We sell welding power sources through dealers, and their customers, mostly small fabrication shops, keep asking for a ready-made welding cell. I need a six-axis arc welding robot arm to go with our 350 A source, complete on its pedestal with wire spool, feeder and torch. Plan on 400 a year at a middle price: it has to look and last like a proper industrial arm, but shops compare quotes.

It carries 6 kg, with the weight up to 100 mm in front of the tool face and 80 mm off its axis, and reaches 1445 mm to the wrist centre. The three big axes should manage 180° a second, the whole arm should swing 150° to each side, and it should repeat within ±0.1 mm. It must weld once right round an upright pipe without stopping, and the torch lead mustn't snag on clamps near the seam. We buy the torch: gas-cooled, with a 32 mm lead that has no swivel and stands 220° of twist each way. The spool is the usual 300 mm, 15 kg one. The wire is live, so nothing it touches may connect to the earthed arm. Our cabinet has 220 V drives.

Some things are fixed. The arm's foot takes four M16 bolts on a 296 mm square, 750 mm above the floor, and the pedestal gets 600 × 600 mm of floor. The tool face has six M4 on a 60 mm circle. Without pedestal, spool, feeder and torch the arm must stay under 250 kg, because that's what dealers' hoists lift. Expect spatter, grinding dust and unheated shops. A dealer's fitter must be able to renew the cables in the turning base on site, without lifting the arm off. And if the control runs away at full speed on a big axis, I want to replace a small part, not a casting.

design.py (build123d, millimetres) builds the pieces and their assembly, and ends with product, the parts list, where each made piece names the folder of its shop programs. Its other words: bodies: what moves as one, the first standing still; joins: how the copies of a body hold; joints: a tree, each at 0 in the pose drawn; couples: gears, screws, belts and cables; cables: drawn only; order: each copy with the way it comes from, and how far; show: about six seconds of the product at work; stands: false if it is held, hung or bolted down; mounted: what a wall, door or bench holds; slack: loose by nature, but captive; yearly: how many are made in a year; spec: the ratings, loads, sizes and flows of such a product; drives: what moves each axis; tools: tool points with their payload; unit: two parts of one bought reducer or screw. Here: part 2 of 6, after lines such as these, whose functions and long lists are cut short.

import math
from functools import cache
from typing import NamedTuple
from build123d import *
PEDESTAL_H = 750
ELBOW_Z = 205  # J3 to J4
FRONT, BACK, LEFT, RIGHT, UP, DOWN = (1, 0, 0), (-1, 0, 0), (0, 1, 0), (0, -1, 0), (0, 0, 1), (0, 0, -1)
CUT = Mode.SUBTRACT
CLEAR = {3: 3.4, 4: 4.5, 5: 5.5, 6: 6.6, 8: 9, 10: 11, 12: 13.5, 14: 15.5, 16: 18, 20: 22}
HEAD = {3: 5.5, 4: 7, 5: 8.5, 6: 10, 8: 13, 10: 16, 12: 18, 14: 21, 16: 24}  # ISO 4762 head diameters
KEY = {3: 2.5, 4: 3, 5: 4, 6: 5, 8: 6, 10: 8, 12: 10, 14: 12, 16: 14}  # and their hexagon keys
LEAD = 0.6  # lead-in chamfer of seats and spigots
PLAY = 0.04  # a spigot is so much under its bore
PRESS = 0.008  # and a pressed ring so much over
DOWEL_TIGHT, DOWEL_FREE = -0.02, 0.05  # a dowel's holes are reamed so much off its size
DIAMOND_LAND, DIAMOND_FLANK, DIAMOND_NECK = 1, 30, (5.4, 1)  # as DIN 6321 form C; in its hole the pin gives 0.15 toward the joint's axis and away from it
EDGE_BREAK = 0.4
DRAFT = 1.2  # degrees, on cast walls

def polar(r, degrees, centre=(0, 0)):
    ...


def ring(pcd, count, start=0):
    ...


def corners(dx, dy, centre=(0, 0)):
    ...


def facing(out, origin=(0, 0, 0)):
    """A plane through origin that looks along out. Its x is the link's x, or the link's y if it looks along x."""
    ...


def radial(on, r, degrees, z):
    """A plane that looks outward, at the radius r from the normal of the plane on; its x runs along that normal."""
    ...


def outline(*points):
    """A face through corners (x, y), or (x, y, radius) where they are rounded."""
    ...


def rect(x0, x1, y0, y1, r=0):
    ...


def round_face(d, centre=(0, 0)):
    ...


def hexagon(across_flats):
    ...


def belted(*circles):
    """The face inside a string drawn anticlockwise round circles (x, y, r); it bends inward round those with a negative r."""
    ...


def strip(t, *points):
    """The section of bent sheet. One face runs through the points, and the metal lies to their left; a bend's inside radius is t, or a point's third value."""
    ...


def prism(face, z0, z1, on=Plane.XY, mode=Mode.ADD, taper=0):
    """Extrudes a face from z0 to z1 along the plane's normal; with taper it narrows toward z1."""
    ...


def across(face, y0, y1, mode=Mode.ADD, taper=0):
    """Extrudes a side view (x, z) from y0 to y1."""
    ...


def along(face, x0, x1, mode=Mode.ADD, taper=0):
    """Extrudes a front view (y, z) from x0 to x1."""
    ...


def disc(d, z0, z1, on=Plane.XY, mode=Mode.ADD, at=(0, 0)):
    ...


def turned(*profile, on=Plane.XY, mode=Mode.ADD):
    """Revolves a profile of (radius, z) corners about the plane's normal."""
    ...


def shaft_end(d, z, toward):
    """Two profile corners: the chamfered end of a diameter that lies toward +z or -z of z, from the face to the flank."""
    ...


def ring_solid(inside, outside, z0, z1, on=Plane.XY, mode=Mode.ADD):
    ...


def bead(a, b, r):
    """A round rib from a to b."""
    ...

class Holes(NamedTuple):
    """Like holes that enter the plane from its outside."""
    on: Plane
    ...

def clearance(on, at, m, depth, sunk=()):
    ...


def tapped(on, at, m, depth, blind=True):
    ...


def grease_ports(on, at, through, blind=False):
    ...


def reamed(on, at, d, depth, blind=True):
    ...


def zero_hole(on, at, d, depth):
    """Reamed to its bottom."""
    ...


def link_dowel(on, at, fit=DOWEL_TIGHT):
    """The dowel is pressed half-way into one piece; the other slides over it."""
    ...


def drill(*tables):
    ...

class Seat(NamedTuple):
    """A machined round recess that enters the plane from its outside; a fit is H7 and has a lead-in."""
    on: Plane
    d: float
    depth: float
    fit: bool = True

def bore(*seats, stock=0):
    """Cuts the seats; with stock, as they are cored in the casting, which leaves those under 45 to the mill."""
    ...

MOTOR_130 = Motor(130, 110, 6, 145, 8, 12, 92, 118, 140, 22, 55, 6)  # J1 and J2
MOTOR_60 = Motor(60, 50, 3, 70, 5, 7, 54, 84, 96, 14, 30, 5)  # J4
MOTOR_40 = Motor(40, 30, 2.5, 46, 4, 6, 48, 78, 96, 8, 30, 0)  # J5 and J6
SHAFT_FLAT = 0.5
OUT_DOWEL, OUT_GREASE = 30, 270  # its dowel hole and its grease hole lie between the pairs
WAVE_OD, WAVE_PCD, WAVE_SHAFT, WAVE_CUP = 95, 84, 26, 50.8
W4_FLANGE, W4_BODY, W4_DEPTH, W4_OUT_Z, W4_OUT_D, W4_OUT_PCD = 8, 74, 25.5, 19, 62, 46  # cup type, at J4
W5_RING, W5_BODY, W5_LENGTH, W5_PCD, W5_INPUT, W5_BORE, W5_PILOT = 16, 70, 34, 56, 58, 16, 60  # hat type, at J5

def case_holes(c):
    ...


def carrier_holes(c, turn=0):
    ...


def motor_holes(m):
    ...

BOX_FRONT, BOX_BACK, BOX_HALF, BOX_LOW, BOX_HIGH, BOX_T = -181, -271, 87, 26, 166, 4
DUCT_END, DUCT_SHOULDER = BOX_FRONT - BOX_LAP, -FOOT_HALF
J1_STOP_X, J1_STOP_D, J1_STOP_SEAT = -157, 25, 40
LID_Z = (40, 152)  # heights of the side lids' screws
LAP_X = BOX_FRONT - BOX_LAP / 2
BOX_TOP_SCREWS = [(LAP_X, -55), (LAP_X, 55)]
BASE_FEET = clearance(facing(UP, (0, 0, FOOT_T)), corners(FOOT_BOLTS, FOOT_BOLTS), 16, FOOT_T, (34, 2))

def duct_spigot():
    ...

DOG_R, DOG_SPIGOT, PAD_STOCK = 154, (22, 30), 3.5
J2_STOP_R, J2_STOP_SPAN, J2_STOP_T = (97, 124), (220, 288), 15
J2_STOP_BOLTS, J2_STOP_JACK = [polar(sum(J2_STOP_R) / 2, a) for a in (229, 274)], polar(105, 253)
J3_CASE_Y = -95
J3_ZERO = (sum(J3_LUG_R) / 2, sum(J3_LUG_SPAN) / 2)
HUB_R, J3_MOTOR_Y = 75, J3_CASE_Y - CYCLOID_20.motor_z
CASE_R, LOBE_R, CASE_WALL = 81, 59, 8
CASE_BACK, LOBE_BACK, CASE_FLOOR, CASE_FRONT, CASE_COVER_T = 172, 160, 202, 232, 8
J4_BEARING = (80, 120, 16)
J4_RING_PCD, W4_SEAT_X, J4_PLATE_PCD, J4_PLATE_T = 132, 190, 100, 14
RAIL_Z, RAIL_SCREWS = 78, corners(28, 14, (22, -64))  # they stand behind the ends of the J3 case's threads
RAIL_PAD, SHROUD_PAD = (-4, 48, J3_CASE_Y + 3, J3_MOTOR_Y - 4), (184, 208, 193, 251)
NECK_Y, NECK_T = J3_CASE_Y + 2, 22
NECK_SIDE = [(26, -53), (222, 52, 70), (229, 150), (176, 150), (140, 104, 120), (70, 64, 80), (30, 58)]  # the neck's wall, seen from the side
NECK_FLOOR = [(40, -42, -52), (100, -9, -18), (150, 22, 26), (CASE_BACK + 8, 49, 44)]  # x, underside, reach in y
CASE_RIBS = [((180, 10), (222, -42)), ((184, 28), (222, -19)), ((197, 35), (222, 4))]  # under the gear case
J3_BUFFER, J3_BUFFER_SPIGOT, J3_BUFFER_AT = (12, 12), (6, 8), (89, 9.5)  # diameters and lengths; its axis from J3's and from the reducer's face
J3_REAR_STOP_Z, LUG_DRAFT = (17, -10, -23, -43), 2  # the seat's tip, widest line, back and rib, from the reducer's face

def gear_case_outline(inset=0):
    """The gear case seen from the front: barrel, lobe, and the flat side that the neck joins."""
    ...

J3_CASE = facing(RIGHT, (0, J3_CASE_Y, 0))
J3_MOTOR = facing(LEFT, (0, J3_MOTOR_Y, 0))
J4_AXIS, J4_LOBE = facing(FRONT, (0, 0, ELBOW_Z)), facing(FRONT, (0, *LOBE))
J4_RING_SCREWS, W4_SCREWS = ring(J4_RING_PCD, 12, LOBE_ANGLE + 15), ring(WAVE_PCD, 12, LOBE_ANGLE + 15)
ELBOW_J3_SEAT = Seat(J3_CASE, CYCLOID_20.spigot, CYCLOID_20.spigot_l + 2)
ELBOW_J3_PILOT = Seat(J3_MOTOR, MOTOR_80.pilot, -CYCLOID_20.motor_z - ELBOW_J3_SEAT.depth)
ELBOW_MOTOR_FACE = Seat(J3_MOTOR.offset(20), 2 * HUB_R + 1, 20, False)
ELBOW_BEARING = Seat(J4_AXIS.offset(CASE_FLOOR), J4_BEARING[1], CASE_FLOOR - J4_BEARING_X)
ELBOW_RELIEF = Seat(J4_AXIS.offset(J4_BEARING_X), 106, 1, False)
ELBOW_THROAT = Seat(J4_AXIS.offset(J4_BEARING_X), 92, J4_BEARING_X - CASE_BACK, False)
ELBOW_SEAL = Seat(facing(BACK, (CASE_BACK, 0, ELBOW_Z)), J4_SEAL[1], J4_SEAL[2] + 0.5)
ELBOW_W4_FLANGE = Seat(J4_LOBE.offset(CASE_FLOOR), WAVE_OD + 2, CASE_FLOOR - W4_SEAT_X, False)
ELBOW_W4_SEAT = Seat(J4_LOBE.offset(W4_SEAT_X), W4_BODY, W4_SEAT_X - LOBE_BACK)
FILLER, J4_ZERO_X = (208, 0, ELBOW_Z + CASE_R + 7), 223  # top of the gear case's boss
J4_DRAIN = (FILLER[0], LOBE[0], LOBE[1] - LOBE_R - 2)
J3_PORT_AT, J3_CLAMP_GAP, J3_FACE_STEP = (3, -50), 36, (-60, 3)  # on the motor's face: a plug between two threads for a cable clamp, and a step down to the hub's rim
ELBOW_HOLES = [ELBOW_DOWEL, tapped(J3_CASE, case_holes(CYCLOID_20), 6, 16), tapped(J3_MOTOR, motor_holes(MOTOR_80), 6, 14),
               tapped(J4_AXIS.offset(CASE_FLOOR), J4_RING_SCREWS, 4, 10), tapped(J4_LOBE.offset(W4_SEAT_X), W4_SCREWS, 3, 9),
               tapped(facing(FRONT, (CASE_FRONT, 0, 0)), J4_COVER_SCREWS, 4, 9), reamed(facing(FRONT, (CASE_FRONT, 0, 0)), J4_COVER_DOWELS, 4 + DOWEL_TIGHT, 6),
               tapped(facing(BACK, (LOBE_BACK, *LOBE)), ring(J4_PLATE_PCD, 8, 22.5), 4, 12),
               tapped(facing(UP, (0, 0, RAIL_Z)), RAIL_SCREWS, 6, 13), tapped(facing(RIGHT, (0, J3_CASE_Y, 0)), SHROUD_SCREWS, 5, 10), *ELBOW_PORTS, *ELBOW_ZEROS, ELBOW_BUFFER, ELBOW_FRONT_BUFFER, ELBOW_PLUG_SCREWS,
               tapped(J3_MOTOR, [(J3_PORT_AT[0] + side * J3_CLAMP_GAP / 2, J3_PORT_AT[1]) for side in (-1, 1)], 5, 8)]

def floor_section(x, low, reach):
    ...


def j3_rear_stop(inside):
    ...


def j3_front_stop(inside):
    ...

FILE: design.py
@cache
def elbow_casting(stock=0, cored=True):
    with BuildPart() as elbow:
        along(gear_case_outline(), CASE_BACK, CASE_FRONT + stock)
        fillet(elbow.faces().sort_by(Axis.X)[0].edges(), 5)
        disc(2 * LOBE_R - 4, LOBE_BACK - stock, CASE_BACK + 6, J4_LOBE)
        with BuildPart() as neck:
            across(outline(*NECK_SIDE), NECK_Y - 0.5, NECK_Y + NECK_T)
            fillet(neck.edges().filter_by(Plane.XZ), 5)
        loft([floor_section(*row) for row in NECK_FLOOR])
        for ends in CASE_RIBS:
            bead(*((x, y, 54 - y / 5) for x, y in ends), 4)
        prism(round_face(2 * HUB_R + stock / 25), stock, J3_CASE_Y - J3_MOTOR_Y - stock, J3_CASE, taper=DRAFT)
        prism(rect(*RAIL_PAD, 5), 40, RAIL_Z + stock)
        tip, widest, back, rib = J3_REAR_STOP_Z  # J3 stops
        for inside, end in ((HUB_R + 5, tip), (HUB_R - 6, -2.5), (HUB_R - 6, back)):
            prism(j3_front_stop(inside), widest, end, J3_CASE, taper=LUG_DRAFT)
        for face, end in ((j3_rear_stop(HUB_R + 5), tip), (j3_rear_stop(HUB_R - 6), -1.5), (j3_rear_stop(HUB_R - 6), back), (j3_rear_stop(HUB_R - 6) & rect(-100, 0, 0, RAIL_Z - 1), rib)):
            prism(face, widest, end, J3_CASE, taper=LUG_DRAFT)
        for z in (-1.5, -13.5):  # the ear that J3 is zeroed by
            prism(belted((*polar(HUB_R - 8, J3_ZERO[1]), 12), (*polar(*J3_ZERO), 7.5)), -10, z, J3_CASE, taper=2)
        across(rect(*SHROUD_PAD, 5), J3_CASE_Y + 28, J3_CASE_Y - stock, taper=2)
        prism(belted((*FILLER[:2], 12), (J4_ZERO_X, 0, 8)), ELBOW_Z + CASE_R - 4, FILLER[2], taper=5)
        prism(round_face(22, J4_DRAIN[:2]), J4_DRAIN[2] + 8, J4_DRAIN[2], taper=5)
        prism(rect(-HUB_R, HUB_R, -HUB_R - 1, J3_FACE_STEP[0]) & round_face(2 * HUB_R + 2), -J3_FACE_STEP[1], stock + 1, J3_MOTOR, CUT)
        if cored:
            along(gear_case_outline(CASE_WALL), CASE_FLOOR + stock, CASE_FRONT + stock, CUT)
            bore(ELBOW_J3_SEAT, ELBOW_BEARING, ELBOW_W4_FLANGE, *[ELBOW_MOTOR_FACE, ELBOW_RELIEF, ELBOW_SEAL] * (not stock), stock=stock)
            for way in (ELBOW_J3_PILOT, ELBOW_THROAT, ELBOW_W4_SEAT):
                bore(way._replace(depth=way.depth + 2 * stock), stock=stock)
    return elbow.part


def make_elbow():
    with BuildPart() as elbow:
        add(elbow_casting())
        drill(*ELBOW_HOLES)
    return elbow.part


J3_BUFFER_PROFILE = [(0, -J3_BUFFER_SPIGOT[1]), *shaft_end(J3_BUFFER_SPIGOT[0], -J3_BUFFER_SPIGOT[1], 1), (J3_BUFFER_SPIGOT[0] / 2, 0), (J3_BUFFER[0] / 2, 0), (J3_BUFFER[0] / 2, J3_BUFFER[1]), (0, J3_BUFFER[1])]


@cache
def make_j3_buffer():
    with BuildPart() as buffer:
        turned(*J3_BUFFER_PROFILE)
    return buffer.part


# ---------------------------------------------------------------- forearm, the wrist centre at its origin
ROOT_X, ROOT_LAND, ROOT_WALL, ROOT_R = -400, 1, 16, 62
TIP_R, SEAM_Y, TRAY_Y, RIM = 55, -119, -100, 8  # the belts lie between the cover and the tray's floor
ROOT_LOW, ROOT_HIGH, BEAM_FAR = -86, 20, 20
ROOT_ROWS = [(ROOT_X + ROOT_LAND, ROOT_R, 18), (-335, ROOT_R, 20), (-245, 56, 23), (-170, 42, 28), (-120, 32, 30)]  # x, the tube's radius, height of the top facet at the cover
SCOOP = {75: [(-352, 75), (-325, 28), (-294, -6), (-250, -35), (-200, -58), (-150, -72), (-100, -77), (-40, -77), (70, -77)],
         -100: [(-288, 75), (-262, 28), (-236, -8), (-208, -37), (-172, -60), (-134, -74), (-92, -79), (-40, -79), (70, -79)]}  # plan of the open side, above and below
SCOOP_EDGE = 6
TUNNEL = [(ROOT_X + ROOT_WALL, 54, -25), (-335, 53, -20), (-250, 43, -17), (-160, 28, -14)]  # x, radius, floor
RIB_X, RIB_PITCH, RIB_R = -380, 19, 3.5
ROOT_RIBS = [((-77, 32.5), 25, (40, 36, 32, 28, 24)), ((39.5, -49), 54, (34, 34, 34))]  # middle in y and z, slope, lengths
J4_BORE, J4_SCREW_PCD, ROOT_PILOT = 56, 68, 3
J4_HOLD_ANGLES = (-80, 80)  # two small screws between the others hold the forearm to the J4 wheel while inner clamp and sleeve are out
LEAD_KEYWAY = (21, 35)  # the wrist motors' leads pass J4 in it, outside the guide sleeve: width, and its floor from the axis
J5_ZERO_R = 61
J5_FACE_Y, J5_RIM_Y = -58, -61
BELT_PITCH, J5_BELT, J6_BELT = 3, (24, 44, 237), (16, 80, 290)  # teeth of the motor's pulley, the wrist's pulley and the belt
J5_MOTOR_Z, J6_MOTOR_Z, BEAM_SLOPE = -48, -53.5, 4.4  # the motors lie along the beam's underside
GALLERY_HALF, GALLERY_Y, GALLERY_END = 11, (-84, -59), -270  # their leads run in a cored gallery beside the tunnel, from the keyway to the beam's hollow; it is 14 x 22 at least, so that their sockets pass
GALLERY = [(ROOT_X - 3, -20), (ROOT_X - 3, -36), (-396, -36), (-388, -48), (-345, GALLERY_Y[0], 20), (GALLERY_END, GALLERY_Y[0]), (GALLERY_END, GALLERY_Y[1]), (-335, GALLERY_Y[1], 20), (-372, -29, 10), (-384, -29),
           (-384, -20)]
GALLERY_WALL = [(-385, -60), (-330, -56), (-370, -24.5, 10), (-385, -24.5)]  # shuts it off from the tunnel
PLUG_PLATE_SCREWS, PLUG_PLATE_BOSS = [(-300, 9), (-286, 9), (-208, -58)], (10, 12)  # the last has a boss on the beam's floor: width and depth
LEAD_CHANNEL = (-338, -270, -92, -58, -16)  # the J6 motor's leads pass over the J5 motor in it: x from, to, y from, to, ceiling
BAY = (ROOT_X + ROOT_WALL - 1, -278, -23, 0)  # the motors' room: x from, to, ceiling, far wall
GASKET_SHEET, GASKET_T, COVER_H, COVER_WALL = 1, 0.8, 22, 3.5  # the gasket is squeezed from 1 to 0.8


def cover_outline(inset=0):
    """The forearm seen from its covered side."""
    r = 12
    return belted((ROOT_X + 2 + r, ROOT_LOW + r, r - inset), (0, 0, TIP_R - inset), (-290, 723, -700 - inset), (ROOT_X + 2 + r, ROOT_HIGH - r, r - inset))


def belt_centres(small, large, teeth):
    r1, r2, c = small * BELT_PITCH / math.tau, large * BELT_PITCH / math.tau, teeth * BELT_PITCH / 2
    for _ in range(30):
        a = math.asin((r2 - r1) / c)
        c = (teeth * BELT_PITCH - r1 * (math.pi - 2 * a) - r2 * (math.pi + 2 * a)) / (2 * math.cos(a))
    return c


J5_MOTOR_AT, J6_MOTOR_AT = ((-math.sqrt(belt_centres(*belt) ** 2 - z * z), z) for belt, z in ((J5_BELT, J5_MOTOR_Z), (J6_BELT, J6_MOTOR_Z)))
WRIST_MOTORS = [facing(RIGHT, (x, TRAY_Y, z)).rotated((0, -BEAM_SLOPE, 0)) for x, z in (J5_MOTOR_AT, J6_MOTOR_AT)]
PLATE_SCREWS = [(-15, 40), (15, 40)]  # from a wrist motor's axis
COVER_SCREWS = [tuple(cover_outline(RIM / 2).outer_wire().closest_points(near)[0])[:2] for near in ((-392, 14), (-392, -80), (-225, 22), (-225, -68), (-75, 41), (-75, -57), (TIP_R, 0))]
W5_SEAT_Y = J5_FACE_Y - W5_LENGTH
J5_AXIS = facing(LEFT)
FOREARM_ROOT = Seat(facing(BACK, (ROOT_X, 0, 0)), J4_BEARING[0], ROOT_PILOT)
FOREARM_BORE = Seat(FOREARM_ROOT.on.offset(-ROOT_PILOT), J4_BORE, ROOT_WALL - ROOT_PILOT + 0.5, False)
FOREARM_SEATS = [Seat(J5_AXIS.offset(J5_RIM_Y), WAVE_OD + 2, 19, False), Seat(J5_AXIS.offset(J5_RIM_Y - 19), W5_BODY, J5_RIM_Y - 19 - W5_SEAT_Y),
                 Seat(J5_AXIS.offset(W5_SEAT_Y), 32, W5_SEAT_Y - TRAY_Y, False)]
FOREARM_W5 = clearance(facing(RIGHT, (0, TRAY_Y, 0)), ring(W5_PCD, 8, 22.5), 4, W5_SEAT_Y - TRAY_Y)
FOREARM_DOWEL = link_dowel(FOREARM_BORE.on, (J4_SCREW_PCD / 2, 0))
FOREARM_HOLES = [FOREARM_W5, tapped(FOREARM_BORE.on, ring(J4_SCREW_PCD, 9, 180)[1:], 5, ROOT_WALL - ROOT_PILOT + 2), FOREARM_DOWEL,
                 tapped(FOREARM_BORE.on, [polar(J4_SCREW_PCD / 2, a) for a in J4_HOLD_ANGLES], 4, ROOT_WALL - ROOT_PILOT + 2),
                 zero_hole(facing(UP, (ROOT_X + 8, 0, ROOT_R)), (0, 0), 6, 8), zero_hole(facing(LEFT, (-J5_ZERO_R, J5_RIM_Y - 3, 0)), (0, 0), 4, 8),
                 tapped(facing(RIGHT, (0, SEAM_Y, 0)), COVER_SCREWS, 3, 8),
                 *(tapped(on, PLATE_SCREWS, 4, 10) for on in WRIST_MOTORS), tapped(facing(RIGHT, (0, TRAY_Y, 0)), PLUG_PLATE_SCREWS, 3, 7)]


def beam_low(x):
    return ROOT_LOW + (x - ROOT_X) * (-TIP_R - ROOT_LOW) / -ROOT_X


def scoop(back=0):
    """What the open side leaves free for the torch lead and the wrist; back moves it into the metal."""
    faces = []
    for z, points in SCOOP.items():
        curve = Edge.make_spline([(x - back * 0.7, y - back, z) for x, y in points], parameters=list(range(len(points))))
        far = (curve.end_point().X, curve.start_point().Y, z)
        faces.append(Wire([curve, Edge.make_line(curve.end_point(), far), Edge.make_line(far, curve.start_point())]))
    return Solid.make_loft(faces, ruled=True)


def tunnel(grow=0):
    wires = []
    for x, r, floor in TUNNEL:
        r, floor = r + grow, floor - grow
        half = math.sqrt(r * r - floor * floor)
        wires.append(Plane.YZ.offset(x - (grow if x < -380 else 0)) * Wire([Edge.make_three_point_arc((half, floor), (0, r), (-half, floor)), Edge.make_line((-half, floor), (half, floor))]))
    return Solid.make_loft(wires)


@cache
def forearm_casting(stock=0, cored=True):
    with BuildPart() as arm:
        across(cover_outline(), SEAM_Y - stock, BEAM_FAR)
        fillet(arm.faces().sort_by(Axis.Y)[-1].edges(), 8)
        loft([Plane.YZ.offset(x) * belted((-104, beam_low(x) + 12, 4), (BEAM_FAR - 9, beam_low(x) + 12, 8), (0, 0, r), (-108, high - 4, 4)) for x, r, high in ROOT_ROWS])
        disc(2 * ROOT_R - 8, ROOT_LAND + stock, -8, facing(BACK, (ROOT_X + ROOT_LAND, 0, 0)))
        for middle, slope, lengths in ROOT_RIBS:
            for k, length in enumerate(lengths):
                bead(*((RIB_X + k * RIB_PITCH, *polar(end * length / 2, slope, middle)) for end in (-1, 1)), RIB_R)
        if cored:
            add(scoop(), mode=CUT)
            fillet(arm.faces().filter_by(GeomType.BSPLINE).sort_by(SortBy.AREA)[-1].edges(), SCOOP_EDGE)
        turned((0, -90), (TIP_R - 1.5, -90), (TIP_R - 1.5, J5_RIM_Y + stock), (0, J5_RIM_Y + stock), on=J5_AXIS)
        across(rect(-76, -50, -9, 9, 3), -82, J5_RIM_Y - 3, taper=8)  # the lug that J5 is zeroed by
        if cored:
            add(tunnel(), mode=CUT)
            with BuildPart(mode=CUT):  # the motors' room, and the hollow of the beam in front of it
                across(cover_outline(RIM - 2), TRAY_Y - 3, BAY[3])
                across(outline((BAY[0], -100), (-62, -100), (-62, 60), (BAY[1], 60), (BAY[1], BAY[2], 5), (BAY[0], BAY[2] - 5)), TRAY_Y - 3, BAY[3], Mode.INTERSECT)
                add([scoop(7), tunnel(5)], mode=CUT)
            prism(rect(*LEAD_CHANNEL[:4], 5), BAY[2] - 8, LEAD_CHANNEL[4], mode=CUT)
            (x, z), (width, depth) = PLUG_PLATE_SCREWS[-1], PLUG_PLATE_BOSS
            across(belted((x, z, width / 2), (x, beam_low(x) + 8, width / 2 + 1)), TRAY_Y - 4, TRAY_Y + depth)
            across(cover_outline(RIM), SEAM_Y - stock, TRAY_Y - stock, CUT)
            prism(outline(*GALLERY_WALL), TUNNEL[0][2] - 1, GALLERY_HALF + 4.5)
            prism(outline(*GALLERY), -GALLERY_HALF, GALLERY_HALF, mode=CUT)
            bore(FOREARM_ROOT, FOREARM_BORE._replace(depth=FOREARM_BORE.depth + stock), *FOREARM_SEATS, stock=stock)
    return arm.part


def make_forearm():
    with BuildPart() as arm:
        add(forearm_casting())
        drill(*FOREARM_HOLES)
    return arm.part


COVER_Y, COVER_FLANGE = SEAM_Y - GASKET_T, 5.5
COVER_HOLES = clearance(facing(RIGHT, (0, COVER_Y - COVER_FLANGE, 0)), COVER_SCREWS, 3, COVER_FLANGE, (6.5, 1.5))


@cache
def cover_casting(stock=0, cored=True):
    with BuildPart() as cover:
        across(cover_outline(7.5), COVER_Y, COVER_Y - COVER_H, taper=2)
        fillet(cover.faces().sort_by(Axis.Y)[0].edges(), 3.5)
        across(cover_outline(), COVER_Y + stock, COVER_Y - COVER_FLANGE, taper=2)
        if cored:
            across(cover_outline(7.5 + COVER_WALL), COVER_Y + stock, COVER_Y - COVER_H + COVER_WALL, CUT, taper=2)
    return cover.part


def make_belt_cover():
    with BuildPart() as cover:
        add(cover_casting())
        drill(COVER_HOLES)
    return cover.part


# ---------------------------------------------------------------- wrist housing, the wrist centre at its origin
WRIST_R, WRIST_BACK, WRIST_RIM_R, WRIST_RIM_X, WRIST_FRONT = 53, -14, 59, 50, 66
WRIST_DISC_R, WRIST_DISC_Y, WRIST_WEB_X, WRIST_LAND_R = 52, -47, -3, 39
J6_BEARING, J6_SEAL, J6_BACK_SEAL, J6_BORE = (70, 100, 13), (70, 90, 10), (50, 65, 8), 44
CAP_PCD, CAP_R, CAP_FRONT, CAP_SPIGOT = 109, 50, 92, 2
CAP_SCREWS = ring(CAP_PCD, 4, 35) + ring(CAP_PCD, 4, 55)  # in pairs
CAP_GAP = 0.5  # the cap stands so far off the housing: with the thinnest mesh shim 0.3 is left, and it still clamps the bearing
J6_ZERO = (WRIST_RIM_R + 2, 57)  # the lug that J6 is zeroed by: its top, and its place along the axis
J6_SEAT_X = WRIST_FRONT - CAP_SPIGOT - J6_BEARING[2]
J6_MESH_SHIM = (90, J6_BEARING[1], 0.3)  # under the bearing; it is picked from 0.1 to 0.4 to take the play out of the crown wheel's mesh
J6_FLOOR_X = J6_SEAT_X - J6_MESH_SHIM[2]
PINION_BEARING, PULLEY_BEARING = (10, 22, 6), (10, 19, 5)  # 6900 and 6800, both sealed
PINION_BEARING_Y = -49  # its inner face
J6_AXIS = facing(FRONT)
W5_REAR, W5_FRONT = [polar(WAVE_PCD / 2, a) for a in range(120, 241, 30)], [polar(WAVE_PCD / 2, a) for a in (-90, -60, -30, 30, 60, 90)]
WRIST_FACE = facing(RIGHT, (0, J5_FACE_Y, 0))
WRIST_SEATS = [Seat(J6_AXIS.offset(WRIST_FRONT), J6_BEARING[1], WRIST_FRONT - J6_FLOOR_X), Seat(J6_AXIS.offset(J6_FLOOR_X), 91, J6_FLOOR_X - 4, False),
               Seat(J6_AXIS.offset(4), 54, 9, False)]
WRIST_SEAL = Seat(facing(BACK, (WRIST_BACK, 0, 0)), J6_BACK_SEAL[1], 9)
WRIST_PINION = [Seat(WRIST_FACE, W5_PILOT, 3), Seat(WRIST_FACE.offset(-3), PINION_BEARING[1], PINION_BEARING_Y - J5_FACE_Y - 3), Seat(facing(RIGHT, (0, PINION_BEARING_Y, 0)), 19, 13, False)]
WRIST_REAR = clearance(facing(LEFT, (0, WRIST_DISC_Y, 0)), W5_REAR, 4, WRIST_DISC_Y - J5_FACE_Y, (8, 1))
WRIST_PORTS = [grease_ports(radial(J5_AXIS, WRIST_DISC_R - 0.4, 75, -44), [(0, 0)], 43),  # J6's filler leads to the pinion
               grease_ports(radial(J6_AXIS, WRIST_R, 90, 32), [(0, 0)], 15)]  # its vent lies beyond the crown wheel
WRIST_HOLES = [WRIST_REAR, tapped(WRIST_FACE, W5_FRONT, 4, 10), tapped(J6_AXIS.offset(WRIST_FRONT), CAP_SCREWS, 3, 8),
               reamed(WRIST_FACE, [(-J5_ZERO_R, 0)], 4, WRIST_DISC_Y - J5_FACE_Y, False), zero_hole(radial(J6_AXIS, J6_ZERO[0], 0, J6_ZERO[1]), (0, 0), 4, 6), *WRIST_PORTS]


@cache
def wrist_casting(stock=0, cored=True):
    with BuildPart() as wrist:
        turned((0, WRIST_BACK - stock), (WRIST_LAND_R, WRIST_BACK - stock), (WRIST_LAND_R, WRIST_BACK + 1), (WRIST_R, WRIST_BACK + 1, 9), (WRIST_R, WRIST_RIM_X - 7, 6), (WRIST_RIM_R, WRIST_RIM_X - 2, 3),
               (WRIST_RIM_R, WRIST_FRONT + stock), (0, WRIST_FRONT + stock), on=J6_AXIS)
        with BuildPart():  # the disc that the J5 reducer carries flows into the barrel, and stands free behind it
            turned((0, -4), (WRIST_DISC_R, -4), (WRIST_DISC_R - 1, J5_FACE_Y - stock), (0, J5_FACE_Y - stock), on=J5_AXIS)
            across(belted((-J5_ZERO_R, 0, 6), (10 - WRIST_DISC_R, 0, 14)), WRIST_DISC_Y + 1, J5_FACE_Y - stock, taper=2)  # the ear that J5 is zeroed by
            prism(rect(-70, WRIST_WEB_X, WRIST_DISC_Y, 10, 3), -60, 60, mode=CUT)
        across(rect(J6_ZERO[1] - 6, J6_ZERO[1] + 6, -7, 7, 2), WRIST_R, J6_ZERO[0], taper=5)
        if not stock:
            across(rect(0, 80, -30, 30), J5_FACE_Y, J5_FACE_Y - 5, CUT)
        if cored:
            bore(*WRIST_SEATS[:2], WRIST_SEATS[2]._replace(depth=9 + 2 * stock), WRIST_SEAL, stock=stock)
            if not stock:
                bore(*WRIST_PINION)
    return wrist.part


def make_wrist_housing():
    with BuildPart() as wrist:
        add(wrist_casting())
        drill(*WRIST_HOLES)
    return wrist.part


# ---------------------------------------------------------------- standard parts
@cache
def make_cap_screw(m, length):
    with BuildPart() as screw:
        turned((0, -length), (m / 2, -length), (m / 2, 0), (HEAD[m] / 2, 0), (HEAD[m] / 2, 0.9 * m), (HEAD[m] / 2 - 0.1 * m, m), (0, m))
        prism(hexagon(KEY[m]), 0.45 * m, m, mode=CUT)
    return screw.part


@cache
def make_hexagon_bolt(m, length):
    with BuildPart() as bolt:
        prism(hexagon(HEAD[m]), 0, 0.64 * m)
        disc(m, -length, 0)
    return bolt.part


@cache
def make_set_screw(m, length):
    with BuildPart() as screw:
        turned((0, -length), (0.38 * m, -length), (m / 2, 0.12 * m - length), (m / 2, 0), (0, 0))
        prism(hexagon(m / 2), 0, -m / 2, mode=CUT)
    return screw.part


@cache
def make_nut(m, height):
    with BuildPart() as nut:
        prism(hexagon(HEAD[m]) - round_face(m), 0, height)
    return nut.part


@cache
def make_ring(inside, outside, height):
    """A washer, a spacer, or one ring of a ball bearing."""
    with BuildPart() as part:
        ring_solid(inside, outside, 0, height)
    return part.part


@cache
def make_dowel(d, length):
    with BuildPart() as pin:
        turned((0, 0), (0.4 * d, 0), (d / 2, 0.1 * d), (d / 2, length - 0.1 * d), (0.4 * d, length), (0, length))
    return pin.part


@cache
def make_diamond_pin(d, length):
    """Its lower half is round. Beyond a neck, the upper half bears only on two lands, toward +y and -y."""
    waist = DIAMOND_LAND / 2 + d / 2 * math.tan(math.radians(DIAMOND_FLANK))
    with BuildPart() as pin:
        add(make_dowel(d, length))
        ring_solid(DIAMOND_NECK[0], d + 1, length / 2, length / 2 + DIAMOND_NECK[1], mode=CUT)
        for side in (-1, 1):
            relief = [(DIAMOND_LAND / 2, -d / 2), (waist, 0), (DIAMOND_LAND / 2, d / 2), (d, d / 2), (d, -d / 2)]
            prism(outline(*((side * x, y) for x, y in relief)), length / 2, length, mode=CUT)
    return pin.part


@cache
def make_o_ring(inside, cord):
    with BuildPart() as seal:
        Torus((inside + cord) / 2, cord / 2)
    return seal.part


CIRCLIP_GROOVE = {10: (9.6, 1.1), 25: (23.9, 1.3)}  # DIN 471: diameter and width, by the shaft


def make_circlip(d):
    (groove, width), band, eye = CIRCLIP_GROOVE[d], 1.5 if d < 20 else 2.3, 3 if d < 20 else 4.4
    with BuildPart() as clip:
        prism(round_face(groove + 2 * band, (-band / 5, 0)) + [round_face(eye, (groove / 2 + eye / 2 - 1.2, side * (eye / 2 + 0.7))) for side in (-1, 1)] - round_face(groove) - rect(0, d, -0.9, 0.9), 0, width - 0.1)
    return clip.part


@cache
def make_screw_plug():
    with BuildPart() as plug:
        turned((0, -8), (5, -8), (5, 0), (7, 0), (7, 3), (0, 3))
        prism(hexagon(5), -2, 3, mode=CUT)
    return plug.part


@cache
def make_flush_plug():
    with BuildPart() as plug:
        disc(10, -8, 0)
        prism(hexagon(5), -4, 0, mode=CUT)
    return plug.part


TIE_W, TIE_T = 4.8, 1.3


@cache
def make_cable_tie(*circles):
    """Drawn tight round circles (x, y, r), with its head on top of the last."""
    x, y, r = circles[-1]
    with BuildPart() as tie:
        prism(belted(*((a, b, c + TIE_T) for a, b, c in circles)) - belted(*circles), -TIE_W / 2, TIE_W / 2)
        prism(rect(x - 4, x + 4, y + r + 0.1, y + r + 5.6, 1), -4, 4)
    return tie.part


EYE_SHANK = 20.5


def make_eye_bolt():
    with BuildPart() as bolt:
        turned((0, -EYE_SHANK), (6, -EYE_SHANK), (6, 0), (15, 0), (15, 4.5), (3.5, 10), (0, 10))
        with Locations(Location((0, 0, 26), (90, 0, 0))):
            Torus(21, 6)
    return bolt.part


def roller_track(size):
    """Radius of a crossed roller bearing's track, half the rollers' diagonal, and their height."""
    return 0.495 * (size[0] + size[1]) / 2, 0.27 * size[2], size[2] / 2


def make_roller_outer_ring(size):
    (p, h, c), r, w = roller_track(size), size[1] / 2, size[2]
    with BuildPart() as race:
        turned((p + 0.25, 0), (r - LEAD, 0), (r, LEAD), (r, w - LEAD), (r - LEAD, w), (p + 0.25, w), (p + 0.25, c + h), (p + 0.25 + h, c), (p + 0.25, c - h))
    return race.part


def make_roller_inner_ring(size):
    (p, h, c), r, w = roller_track(size), size[0] / 2, size[2]
    with BuildPart() as race:
        turned((r, LEAD), (r + LEAD, 0), (p - 0.25, 0), (p - 0.25, c - h), (p + 0.15, c - h), (p + 0.15 + h, c), (p + 0.15, c + h), (p - 0.25, c + h), (p - 0.25, w), (r + LEAD, w), (r, w - LEAD))
    return race.part


def make_lip_seal(size):
    """Its air side lies on z = 0; its rubber jacket is 0.2 over the bore."""
    r, h, w = size[0] / 2, (size[1] + 0.2 - size[0]) / 2, size[2]
    case = [(0.93, 0), (1, 0.1), (1, 0.9), (0.93, 1), (0.74, 1), (0.74, 0.28)]
    lip = [(0.3, 0.28), (0.26, 0.45), (0.4, 0.6), (0.4, 0.78), (0.3, 0.95), (0.23, 0.95), (-0.02, 0.72), (0.2, 0.28), (0.22, 0)]
    with BuildPart() as seal:
        turned(*((r + a * h, b * w) for a, b in case + lip))
    return seal.part


# ---------------------------------------------------------------- servo motors
RUN = 0.05  # radial room between the parts of a bought unit


def motor_section(m):
    """A square frame, fluted at its corners where the driver passes."""
    step = 0.75 * m.screw
    flutes = [round_face(HEAD[m.screw] + 3 * step + 1.5, at) for at in ring(m.pcd + 2 * step * math.sqrt(2), 4, 45)]
    return (rect(-m.size / 2, m.size / 2, -m.size / 2, m.size / 2) - flutes).faces().sort_by(SortBy.AREA)[-1]


def motor_sockets(m):
    """Mouths of the power and brake socket and of the encoder socket, in the motor's frame; the smallest motor has flying leads, which leave toward its flange."""
    x, y = (m.size / 2 + 4, 3.5) if m is MOTOR_40 else (m.size * 0.5 + max(m.size * 0.1, 6), 0)
    return (x, -y, -(m.stator + m.brake) / 2), (x, y, -(m.brake + m.length) / 2)


def motor_end_hole(m):
    return tapped(Plane.XY.offset(m.shaft_l), [(0, 0)], 6, 16)


@cache
def make_motor_stator(m):
    half, journal = m.size / 2, m.shaft / 2 + 2 + RUN
    with BuildPart() as stator:
        prism(motor_section(m), -m.stator, -m.flange)
        prism(rect(-half, half, -half, half) & round_face(m.pcd + 2.3 * m.screw), -m.flange, 0)
        turned((0, 0), (m.pilot / 2 - PLAY / 2, 0), (m.pilot / 2 - PLAY / 2, m.pilot_h - 0.5), (m.pilot / 2 - 0.5, m.pilot_h), (0, m.pilot_h))
        turned((0, m.pilot_h), (journal, m.pilot_h), (journal, -m.flange), (0.28 * m.size, -m.flange), (0.28 * m.size, 6 - m.stator), (journal, 6 - m.stator), (journal, -m.stator), (0, -m.stator), mode=CUT)
        if m is MOTOR_130:
            for at in corners(m.size, 0.36 * m.size) + corners(0.36 * m.size, m.size):  # grooves along the frame
                prism(rect(at[0] - 2, at[0] + 2, at[1] - 2, at[1] + 2), -m.stator, -m.flange, mode=CUT)
        drill(clearance(Plane.XY, motor_holes(m), m.screw, m.flange))
    return stator.part

@cache
def make_motor_rotor(m):
    """Shaft with its key or flat, magnet drum, brake disc and encoder disc."""
    r, journal, drum, plate = m.shaft / 2 - PLAY / 4, m.shaft / 2 + 2, 0.28 * m.size - 0.5, -m.stator - 4
    with BuildPart() as rotor:
        turned((0, m.shaft_l), (r - 0.5, m.shaft_l), (r, m.shaft_l - 0.5), (r, m.pilot_h), (journal, m.pilot_h), (journal, -m.flange - RUN), (drum, -m.flange - RUN), (drum, 6 + RUN - m.stator),
               (journal, 6 + RUN - m.stator), (journal, plate), (drum, plate), (drum, plate - 3), (3, plate - 3), (3, -m.brake - 4), (m.size / 5, -m.brake - 4), (m.size / 5, -m.brake - 5), (0, -m.brake - 5))
        if m.key:
            across(rect(-m.key / 2, m.key / 2, m.shaft_l / 2, m.shaft_l - 2, m.key / 2 - 0.1), 0, r + 0.4 * m.key)
        else:
            along(rect(-r, r, m.pilot_h + 2, m.shaft_l), r - SHAFT_FLAT, r + 1, CUT)
        if m.size >= 80:
            drill(motor_end_hole(m))
    return rotor.part


@cache
def make_motor_brake(m):
    (x, y, z), w = motor_sockets(m)[0], min(m.size * 0.13, 11)
    with BuildPart() as brake:
        prism(motor_section(m), -m.brake, -m.stator)
        if y:
            along(rect(2 * y, 0, z - 2 * w, z, 1), m.size / 2 - 1, x - y)
        else:
            along(rect(-w, w, z - w, z + w, w / 3), m.size / 2 - 1, x)
        if m is MOTOR_130:
            for at in corners(74, 116):  # the heads of its tie screws
                disc(6, -m.brake, -m.brake - 2.5, at=at)
        turned((0, -m.stator), (0.3 * m.size, -m.stator), (0.3 * m.size, -m.stator - 7.3), (4, -m.stator - 7.3), (4, -m.brake), (0, -m.brake), mode=CUT)
    return brake.part


@cache
def make_motor_encoder(m):
    (x, y, z), w = motor_sockets(m)[1], min(m.size * 0.1, 6)
    r, square = {130: (43, 0), 80: (25, 12), 60: (16, 11), 40: (18.4, 0)}[m.size]  # its round cap, on a square cover of this height
    with BuildPart() as encoder:
        turned((0, -m.brake), (r + 1, -m.brake), (r, -m.length, 3), (0, -m.length))
        if square:
            prism(motor_section(m), -m.brake, -m.brake - square)
        if m is MOTOR_130:  # the cap's square foot, and its screws' heads
            prism(rect(-46, 46, -46, 46, 7), -m.brake, -m.brake - 4)
            for at in corners(79, 79):
                disc(6, -m.brake - 4, -m.brake - 6.5, at=at)
        if y:
            along(rect(0, 2 * y, z - 1.5 * w, z, 1), r - 3, x + y)
        else:
            along(rect(-1.5 * w, 1.5 * w, z - w + 0.5, z + w - 0.5, 1), r - 3, x)
        disc(m.size * 0.5, -m.brake, -m.brake - 7, mode=CUT)
    return encoder.part


# ---------------------------------------------------------------- reducers
O_CORD, O_GROOVE, O_AT = 2.5, (2, 3.4), -8  # on a cycloidal reducer's spigot: cord, the groove's depth and width, its place


@cache
def make_cycloid_case(c):
    r, inner, (deep, wide) = (c.spigot - PLAY) / 2, c.out_d / 2 + RUN, O_GROOVE
    with BuildPart() as case:
        turned((inner, -c.spigot_l), (r - 1, -c.spigot_l), (r, 1 - c.spigot_l), (r, O_AT - wide / 2), (c.spigot / 2 - deep, O_AT - wide / 2), (c.spigot / 2 - deep, O_AT + wide / 2), (r, O_AT + wide / 2), (r, 0),
               (c.od / 2, 0), (c.od / 2, c.flange - 1), (c.od / 2 - 1, c.flange), (r, c.flange), (r, c.nose - 1), (r - 1, c.nose), (inner, c.nose), (inner, 12), (inner + 4, 12), (inner + 4, -10), (inner, -10))
        drill(clearance(Plane.XY.offset(c.flange), case_holes(c), c.screw, c.flange), link_dowel(facing(DOWN), (c.pcd / 2, 0), DOWEL_FREE))
    return case.part


def carrier_threads(c):
    return tapped(Plane.XY.offset(c.out_z), carrier_holes(c), c.out_screw, c.out_screw + 10)


@cache
def make_cycloid_carrier(c):
    """Output flange and hold flange, with the two cycloid discs between them."""
    r, hole = (c.out_d - PLAY) / 2, c.gear_d / 2 + 1
    with BuildPart() as carrier:
        turned((hole, -c.spigot_l), (r, -c.spigot_l), (r, RUN - 10), (r + 3.5, RUN - 10), (r + 3.5, 0.5), (r - 6, 0.5), (r - 6, 1.5), (r + 3.5, 1.5), (r + 3.5, 12 - RUN), (r, 12 - RUN),
               (r, c.out_z - 1), (r - 1, c.out_z), (0, c.out_z), (0, 8), (hole, 8))
        face = Plane.XY.offset(c.out_z)
        drill(carrier_threads(c), Holes(face, [polar(c.out_pcd / 2, OUT_GREASE)], 6, c.out_z + c.spigot_l), link_dowel(face, polar(c.out_pcd / 2, OUT_DOWEL), DOWEL_FREE))
    return carrier.part


GEAR_WEB = 6  # an input gear is screwed to the shaft's end through this


@cache
def make_input_gear(c, m, gap):
    """In the motor's frame; gap is the distance from the motor's flange to the reducer's."""
    start, end = m.pilot_h + 4, max(gap - 3, m.shaft_l + GEAR_WEB)
    with BuildPart() as pinion:
        turned((m.shaft / 2 + LEAD, start), (c.gear_d / 2, start), (c.gear_d / 2, end - 1), (c.gear_d / 2 - 1, end), (CLEAR[6] / 2, end), (CLEAR[6] / 2, m.shaft_l), (m.shaft / 2, m.shaft_l), (m.shaft / 2, start + LEAD))
        keyway(m, start, m.shaft_l)
        if end > m.shaft_l + GEAR_WEB:
            disc(11, m.shaft_l + GEAR_WEB, end, mode=CUT)
    return pinion.part


def keyway(m, z0, z1):
    prism(rect(-m.key / 2 - 0.01, m.key / 2 + 0.01, 0, m.shaft / 2 + 0.45 * m.key), z0, z1, mode=CUT)


W4_FLANGE_HOLES = clearance(Plane.XY.offset(W4_FLANGE), W4_SCREWS, 3, W4_FLANGE)
W4_OUT_THREADS = tapped(Plane.XY.offset(W4_OUT_Z), ring(W4_OUT_PCD, 8, 22.5), 4, 10)


def make_j4_circular_spline():
    """With the unit's housing and the outer ring of its crossed roller bearing; z = 0 seats."""
    r, teeth, race = (W4_BODY - PLAY) / 2, WAVE_CUP / 2 + 0.3, W4_OUT_D / 2 + RUN
    with BuildPart() as spline:
        turned((teeth, -W4_DEPTH), (r - 1, -W4_DEPTH), (r, 1 - W4_DEPTH), (r, 0), (WAVE_OD / 2, 0), (WAVE_OD / 2, W4_FLANGE), (36, W4_FLANGE), (36, 15), (race, 15), (race, 12), (race + 2.5, 9.5), (race, 7),
               (race, 2), (29, 2), (29, -14), (teeth, -14))
        drill(W4_FLANGE_HOLES)
    return spline.part


def make_j4_flexspline():
    """With the output flange."""
    r, cup = (W4_OUT_D - PLAY) / 2, WAVE_CUP / 2
    with BuildPart() as spline:
        turned((0, 3), (cup - 1, 3), (cup - 1, -25), (cup, -25), (cup, 3), (r, 3), (r, 7), (r + 2.5, 9.5), (r, 12), (r, W4_OUT_Z - 0.5), (r - 0.5, W4_OUT_Z), (0, W4_OUT_Z))
        drill(W4_OUT_THREADS)
    return spline.part


J4_MOTOR_X = LOBE_BACK - J4_PLATE_T
W4_HUB_THREAD = tapped(facing(FRONT, (WAVE_SHAFT / 2, 0, 16)), [(0, 0)], 4, (WAVE_SHAFT - MOTOR_60.shaft) / 2 + 0.4, False)


def make_j4_wave_generator():
    """In the motor's frame."""
    cam, z = WAVE_CUP / 2 - 1 - RUN, W4_SEAT_X - J4_MOTOR_X
    with BuildPart() as generator:
        turned((MOTOR_60.shaft / 2, 12), (WAVE_SHAFT / 2, 12), (WAVE_SHAFT / 2, z - 24), (cam, z - 24), (cam, z - 15), (MOTOR_60.shaft / 2, z - 15))
        keyway(MOTOR_60, 12, z)
        drill(W4_HUB_THREAD)
    return generator.part


W5_RING_HOLES = clearance(Plane.XY.offset(W5_RING), W5_FRONT, 4, W5_RING)
W5_RING_THREADS = tapped(facing(DOWN), W5_REAR, 4, W5_RING, False)
W5_BODY_THREADS = tapped(Plane.XY.offset(W5_LENGTH), FOREARM_W5.at, 4, 9)


def make_j5_flexspline():
    """With the output ring of the unit's crossed roller bearing; z = 0 seats on the wrist."""
    pilot, race, cup = (W5_PILOT - PLAY) / 2, W5_BODY / 2 + RUN, WAVE_CUP / 2
    with BuildPart() as spline:
        turned((9.8, -3), (pilot - 0.5, -3), (pilot, -2.5), (pilot, 0), (WAVE_OD / 2, 0), (WAVE_OD / 2, W5_RING), (race, W5_RING), (race, 13), (race + 2.5, 10.5), (race, 8), (race, 3), (cup, 3), (cup, 20),
               (cup - 1, 20), (cup - 1, 3), (9.8, 3))
        drill(W5_RING_HOLES, W5_RING_THREADS)
    return spline.part


def make_j5_circular_spline():
    r, teeth = (W5_BODY - PLAY) / 2, WAVE_CUP / 2 + 0.3
    with BuildPart() as spline:
        turned((29, 4), (r, 4), (r, 8), (r + 2.5, 10.5), (r, 13), (r, W5_LENGTH - 0.5), (r - 0.5, W5_LENGTH), (WAVE_SHAFT / 2 + RUN, W5_LENGTH), (WAVE_SHAFT / 2 + RUN, 20.5), (teeth, 20.5), (teeth, 11), (29, 11))
        drill(W5_BODY_THREADS)
    return spline.part


def make_j5_wave_generator():
    """With the hollow input shaft, which has a flat, and a bearing seat in its end."""
    r, cam, race, seat = (WAVE_SHAFT - PLAY / 2) / 2, WAVE_CUP / 2 - 1 - RUN, (PULLEY_BEARING[1] - PRESS) / 2, W5_INPUT - PULLEY_BEARING[2]
    with BuildPart() as generator:
        turned((W5_BORE / 2, 3 + RUN), (r, 3 + RUN), (r, 12), (cam, 12), (cam, 20.5 - RUN), (r, 20.5 - RUN), (r, W5_INPUT - 0.5), (r - 0.5, W5_INPUT), (race, W5_INPUT), (race, seat), (W5_BORE / 2, seat))
        along(rect(-r, r, W5_INPUT - 13, W5_INPUT), r - SHAFT_FLAT, r + 1, CUT)
    return generator.part


# ---------------------------------------------------------------- HTD 3M belts and pulleys
BELT_W, BELT_BACK, BELT_LAND, BELT_TOOTH = 9, 0.8, 0.38, 1.15
PULLEY_W, PULLEY_FLANGE = 12, 1
J5_BELT_Y, J6_BELT_Y = -110, -129  # their middle planes
OUTRIGGER_BEARING = (15, 24, 5)  # 6802, sealed: the J6 motor's pulley runs in it, close behind the belt
J6_KEY, J6_KEY_DEPTH = (3, 16), 1.8  # DIN 6885 A 3 x 3 x 16, and its seat in the pinion shaft


class Pulley(NamedTuple):
    """z = 0 is the belt's middle; a hub lies toward -z, and the set screw on +x."""
    teeth: int
    bore: int
    hub: int = 0
    hub_l: float = 0
    keyed: bool = False

    @property
    def tip(self):
        """The set screw bears so far from the axis: on the key, or on the shaft's flat."""
        return self.bore / 2 + (J6_KEY[0] - J6_KEY_DEPTH if self.keyed else -SHAFT_FLAT)

    @property
    def screw(self):
        top = self.hub / 2 or pitch_radius(self.teeth)
        return tapped(facing(FRONT, (top, 0, min(self.hub_l / 2, 5.5) - PULLEY_W / 2 - self.hub_l if self.hub else 0)), [(0, 0)], 4 if self.hub else 3, top - self.bore / 2 + 0.3, False)


def pitch_radius(teeth):
    return teeth * BELT_PITCH / math.tau


J5_PULLEYS = Pulley(J5_BELT[0], MOTOR_40.shaft), Pulley(J5_BELT[1], WAVE_SHAFT)
J6_PULLEYS = Pulley(J6_BELT[0], MOTOR_40.shaft, OUTRIGGER_BEARING[0], 18), Pulley(J6_BELT[1], PINION_BEARING[0], 24, 6.5, True)


def make_pulley(p):
    r, face = pitch_radius(p.teeth) - BELT_LAND, PULLEY_W / 2 - PULLEY_FLANGE
    with BuildPart() as pulley:
        with BuildSketch(Plane.XY.offset(-face)):
            Circle(r)
            with PolarLocations(r, p.teeth):
                SlotOverall(2.6, 1.9, mode=CUT)
        extrude(amount=2 * face)
        for side in (-1, 1):
            disc(2 * r + 4, side * face, side * PULLEY_W / 2)
        if p.hub:
            disc(p.hub, -PULLEY_W / 2, -PULLEY_W / 2 - p.hub_l)
        disc(p.bore, -40, 40, mode=CUT)
        if p.keyed:
            prism(rect(0, p.tip + 0.2, -J6_KEY[0] / 2 - 0.01, J6_KEY[0] / 2 + 0.01), -40, 40, mode=CUT)
        drill(p.screw)
    return pulley.part


def key_outline():
    return belted(*((end * (J6_KEY[1] - J6_KEY[0]) / 2, 0, J6_KEY[0] / 2) for end in (-1, 1)))


def make_parallel_key():
    with BuildPart() as key:
        prism(key_outline(), 0, J6_KEY[0])
    return key.part


def belt_point(belt, s, h):
    """The point s along the belt from its small pulley's far side, and h outside the pitch line; the large pulley is at the origin, the small one on -x."""
    r1, r2, c = pitch_radius(belt[0]), pitch_radius(belt[1]), belt_centres(*belt)
    a, side = math.asin((r2 - r1) / c), 1
    if s > belt[2] * BELT_PITCH / 2:
        s, side = belt[2] * BELT_PITCH - s, -1
    wrap, run = r1 * (math.pi / 2 - a), c * math.cos(a)
    if s < wrap:
        x, y = polar(r1 + h, 180 - math.degrees(s / r1), (-c, 0))
    elif s < wrap + run:
        x, y = polar(s - wrap, math.degrees(a), polar(r1 + h, 90 + math.degrees(a), (-c, 0)))
    else:
        x, y = polar(r2 + h, 90 + math.degrees(a - (s - wrap - run) / r2))
    return x, side * y


def make_belt(belt):
    tooth = [(-0.85, -BELT_LAND), (-0.5, -BELT_LAND - BELT_TOOTH), (0.5, -BELT_LAND - BELT_TOOTH), (0.85, -BELT_LAND)]
    inside = [belt_point(belt, (k * BELT_PITCH + u) % (belt[2] * BELT_PITCH), h) for k in range(belt[2]) for u, h in tooth]
    back = belted((0, 0, pitch_radius(belt[1]) + BELT_BACK), (-belt_centres(*belt), 0, pitch_radius(belt[0]) + BELT_BACK))
    with BuildPart() as loop:
        prism(Face(back.outer_wire(), [Wire.make_polygon(inside)]), -BELT_W / 2, BELT_W / 2)
    return loop.part


# ---------------------------------------------------------------- pedestal, in the base's frame
COLUMN = (200, 300, 8, 16)  # width, depth, wall, corner radius
TOP_PLATE, TOP_PLATE_T, FOOT_PLATE, FOOT_PLATE_T, ANCHORS = 390, 12, (480, 540), 20, (392, 450)
COLUMN_VENT = 60  # in the foot plate
GUSSET, GUSSET_T = (90, 170), 10
COLUMN_L = PEDESTAL_H - TOP_PLATE_T - FOOT_PLATE_T
TOP_PLATE_HOLES, FOOT_PLATE_HOLES = clearance(Plane.XY.offset(TOP_PLATE_T), BASE_FEET.at, 16, TOP_PLATE_T), clearance(Plane.XY.offset(FOOT_PLATE_T), corners(*ANCHORS), 20, FOOT_PLATE_T)


def make_column():
    w, h, wall, r = COLUMN
    with BuildPart() as column:
        prism(rect(-w / 2, w / 2, -h / 2, h / 2, r) - rect(wall - w / 2, w / 2 - wall, wall - h / 2, h / 2 - wall, r - wall), 0, COLUMN_L)
    return column.part


def top_plate_outline():
    return rect(-TOP_PLATE / 2, TOP_PLATE / 2, -TOP_PLATE / 2, TOP_PLATE / 2, 6)


def make_top_plate(broken=True):
    # It is not milled flat after welding: the base is shimmed level on it, and the shims are left out
    with BuildPart() as plate:
        prism(top_plate_outline(), 0, TOP_PLATE_T)
        if broken:
            chamfer(plate.edges().filter_by(Plane.XY), EDGE_BREAK)
        drill(TOP_PLATE_HOLES)
    return plate.part


def foot_plate_outline():
    return rect(-FOOT_PLATE[0] / 2, FOOT_PLATE[0] / 2, -FOOT_PLATE[1] / 2, FOOT_PLATE[1] / 2, 10) - round_face(COLUMN_VENT)


def make_foot_plate(broken=True):
    with BuildPart() as plate:
        prism(foot_plate_outline(), 0, FOOT_PLATE_T)
        if broken:
            chamfer(plate.edges().filter_by(Plane.XY), EDGE_BREAK)
        drill(FOOT_PLATE_HOLES)
    return plate.part


@cache
def make_gusset():
    w, h = GUSSET
    with BuildPart() as gusset:
        prism(outline((12, 0), (w, 0), (w, 14), (14, h), (0, h), (0, 12)), -GUSSET_T / 2, GUSSET_T / 2)
    return gusset.part


GUSSETS = [Rot(0, 0, turn) * Pos(out / 2, 0, z) * Rot(tip, 0, 0) for turn, out, z, tip in
           [(a, COLUMN[a // 90 % 2], FOOT_PLATE_T - PEDESTAL_H, 90) for a in (0, 90, 180, 270)] + [(a, COLUMN[0], -TOP_PLATE_T, -90) for a in (0, 180)]]

# ---------------------------------------------------------------- connector box and J1 stop, in the base's frame
LID_T, LID_BACK_X = 2, BOX_BACK + 16.5
FOAM_SHEET, FOAM_T = 1.5, DUCT_SHOULDER - BOX_FRONT  # the box's gaskets are squeezed from 1.5 to 1
BOX_POST, BOX_POST_SCREW_Z = (18, 12), (49, 143)  # a post in each rear corner takes the lid's screws
BOX_POST_X, BOX_POST_Y = BOX_BACK + BOX_T, BOX_HALF - BOX_POST[1] / 2
SOCKET_AT, SOCKET_SCREWS, SOCKET_WAY = (-40, 97), (32, 103), (35, 86)  # size 16B heavy-duty connector
ENCODER_AT, ENCODER_SCREWS, ENCODER_WAY = (52, 138), 23.5, 24  # M27 flange socket
BOARD_AT, BOARD, BOARD_T, BOARD_HOLES, BOARD_SPACER = (-232, 44), (40, 60), 1.6, [(0, -25), (0, 25)], 5
BOARD_IN, BOARD_OUT, PLUG_PITCH = (-12, 12), (12, 12), 2.5  # its sockets for the battery and for the encoders' lead
BATTERY_AT, BATTERY_HOLES = (-232, -42), [(0, -36), (0, 36)]
WELD_AT, GAS_IN_AT, CONTROL_IN_AT, EARTH_AT = (30, 64), (8, 104), (48, 102), (-208, -6)  # the welding source's three sockets and the earth screw
SOCKET_PLANE, ENCODER_PLANE, WELD_PLANE = (facing(BACK, (BOX_BACK, *at)) for at in (SOCKET_AT, ENCODER_AT, WELD_AT))
BOX_INLETS = [Holes(facing(BACK, (BOX_BACK, *at)), [(0, 0)], 12, BOX_T, "tap", fine=1) for at in (GAS_IN_AT, CONTROL_IN_AT)]
BOX_POST_HOLES = clearance(facing(BACK, (BOX_BACK, 0, 0)), [(side * BOX_POST_Y, -z) for side in (-1, 1) for z in BOX_POST_SCREW_Z], 4, BOX_T)
BOX_EARTH = tapped(facing(UP, (0, 0, BOX_LOW + BOX_T)), [EARTH_AT], 4, BOX_T, False)
BOX_TOP_HOLES = clearance(facing(UP, (0, 0, BOX_HIGH)), BOX_TOP_SCREWS, 4, BOX_T)
BOX_SOCKET, BOX_ENCODER = tapped(SOCKET_PLANE, corners(*SOCKET_SCREWS), 4, BOX_T, False), tapped(ENCODER_PLANE, corners(ENCODER_SCREWS, ENCODER_SCREWS), 3, BOX_T, False)
BOX_BOARD, BOX_BATTERY = (tapped(facing(UP, (*at, BOX_LOW + BOX_T)), holes, 3, BOX_T, False) for at, holes in ((BOARD_AT, BOARD_HOLES), (BATTERY_AT, BATTERY_HOLES)))
BOX_THREADS = [BOX_EARTH, BOX_SOCKET, BOX_ENCODER, BOX_BOARD, BOX_BATTERY, *BOX_INLETS]
POST_THREADS = [tapped(facing(BACK, (BOX_POST_X, 0, 0)), [(0, -z) for z in BOX_POST_SCREW_Z], 4, 10), tapped(facing(RIGHT, (LID_BACK_X, -BOX_POST[1] / 2, 0)), [(0, z) for z in LID_Z], 4, BOX_POST[1], False)]
POST_ENDS = (BOX_LOW + 2 * BOX_T, BOX_HIGH - 2 * BOX_T)
LID_HOLES = clearance(Plane.XY.offset(LID_T), [(x, z) for x in (LID_BACK_X, LAP_X) for z in LID_Z], 4, LID_T)
LIDS = [facing(RIGHT, (0, y, 0)).location for y in (-BOX_HALF - FOAM_T, BOX_HALF + FOAM_T + LID_T)]
LID_GASKETS = [facing(RIGHT, (0, side * (BOX_HALF + FOAM_T / 2) + FOAM_SHEET / 2, 0)).location for side in (-1, 1)]


def make_connector_box():
    """One bent strip, whose edges lie on the gaskets all round."""
    with BuildPart() as box:
        across(strip(BOX_T, (BOX_FRONT, BOX_HIGH), (BOX_BACK, BOX_HIGH), (BOX_BACK, BOX_LOW), (BOX_FRONT, BOX_LOW)), -BOX_HALF, BOX_HALF)
        prism(rect(-SOCKET_WAY[0] / 2, SOCKET_WAY[0] / 2, -SOCKET_WAY[1] / 2, SOCKET_WAY[1] / 2, 3), 0, -BOX_T, SOCKET_PLANE, CUT)
        disc(ENCODER_WAY, 0, -BOX_T, ENCODER_PLANE, CUT)
        disc(32.5, 0, -BOX_T, WELD_PLANE, CUT)
        drill(BOX_TOP_HOLES, BOX_POST_HOLES, *BOX_THREADS)
    return box.part


@cache
def make_box_post():
    with BuildPart() as post:
        prism(rect(BOX_POST_X, BOX_POST_X + BOX_POST[0], -BOX_POST[1] / 2, BOX_POST[1] / 2), *POST_ENDS)
        drill(*POST_THREADS)
    return post.part


@cache
def make_lid_gasket():
    with BuildPart() as gasket:
        prism(rect(BOX_BACK, BOX_FRONT, BOX_LOW, BOX_HIGH, 5) - rect(BOX_POST_X + BOX_POST[0] + 1, DUCT_END, BOX_LOW + 6, BOX_HIGH - 6, 3), 0, FOAM_SHEET)
        drill(LID_HOLES._replace(on=Plane.XY.offset(FOAM_SHEET), depth=FOAM_SHEET))
    return gasket.part


def make_duct_gasket():
    half = BOX_HALF + FOAM_T + LID_T + 1
    with BuildPart() as gasket:
        prism(rect(-half, half, BOX_LOW, BOX_HIGH, 2) - duct_spigot(), 0, FOAM_SHEET)
    return gasket.part


@cache
def make_box_lid():
    with BuildPart() as lid:
        prism(rect(BOX_BACK, BOX_FRONT, BOX_LOW, BOX_HIGH, 5), 0, LID_T)
        drill(LID_HOLES)
    return lid.part


def make_battery_board():
    with BuildPart() as board:
        prism(rect(-BOARD[0] / 2, BOARD[0] / 2, -BOARD[1] / 2, BOARD[1] / 2), 0, BOARD_T)
        drill(Holes(Plane.XY.offset(BOARD_T), BOARD_HOLES, 3.2, BOARD_T))
    return board.part


BUFFER_W, BUFFER_H, BUFFER_GRIP, STOP_HEAD = 35, 53, 0.4, (29, 47, 50)  # the pin's head holds the buffer down: diameter, from, to
J1_STOP_PROFILE = [(CLEAR[8] / 2, -J1_STOP_SEAT), *shaft_end(J1_STOP_D - PLAY, -J1_STOP_SEAT, 1), ((J1_STOP_D - PLAY) / 2, STOP_HEAD[1]), (STOP_HEAD[0] / 2, STOP_HEAD[1]),
                   *shaft_end(STOP_HEAD[0], STOP_HEAD[2], -1)[::-1], (CLEAR[8] / 2, STOP_HEAD[2])]
DOG_D, DOG_L, DOG_SUNK = 25, 28, (15, 9)
DOG_PROFILE = [(CLEAR[8] / 2, 0.5 - DOG_SPIGOT[1]), *shaft_end(DOG_SPIGOT[0] - PLAY, 0.5 - DOG_SPIGOT[1], 1), ((DOG_SPIGOT[0] - PLAY) / 2, 0), (DOG_D / 2, 0), *shaft_end(DOG_D, DOG_L, -1)[::-1],
               (DOG_SUNK[0] / 2, DOG_L), (DOG_SUNK[0] / 2, DOG_L - DOG_SUNK[1]), (CLEAR[8] / 2, DOG_L - DOG_SUNK[1])]


def make_j1_stop():
    with BuildPart() as stop:
        turned(*J1_STOP_PROFILE)
    return stop.part


def buffer_block():
    with BuildPart() as block:
        prism(rect(-BUFFER_W / 2, BUFFER_W / 2, -BUFFER_W / 2, BUFFER_W / 2, 4), 0, BUFFER_H, taper=0.6)
    return block.part


def make_stop_buffer():
    (head, neck, _), r = STOP_HEAD, J1_STOP_D / 2
    with BuildPart() as buffer:
        add(buffer_block())
        turned((0, 0), (r, 0), (r - BUFFER_GRIP, neck), (head / 2 - BUFFER_GRIP, neck), (head / 2 - BUFFER_GRIP + 0.1, BUFFER_H), (0, BUFFER_H), mode=CUT)
    return buffer.part


def make_stop_dog():
    with BuildPart() as dog:
        turned(*DOG_PROFILE)
    return dog.part


# ---------------------------------------------------------------- what the turntable carries, in its frame
J2_STOP_HOLES = clearance(Plane.XY.offset(J2_STOP_T), J2_STOP_BOLTS, 10, J2_STOP_T)
J2_STOP_JACK_HOLE = tapped(J2_STOP_HOLES.on, [J2_STOP_JACK], 8, J2_STOP_T, False)  # a screw in it draws the plate off its dowels
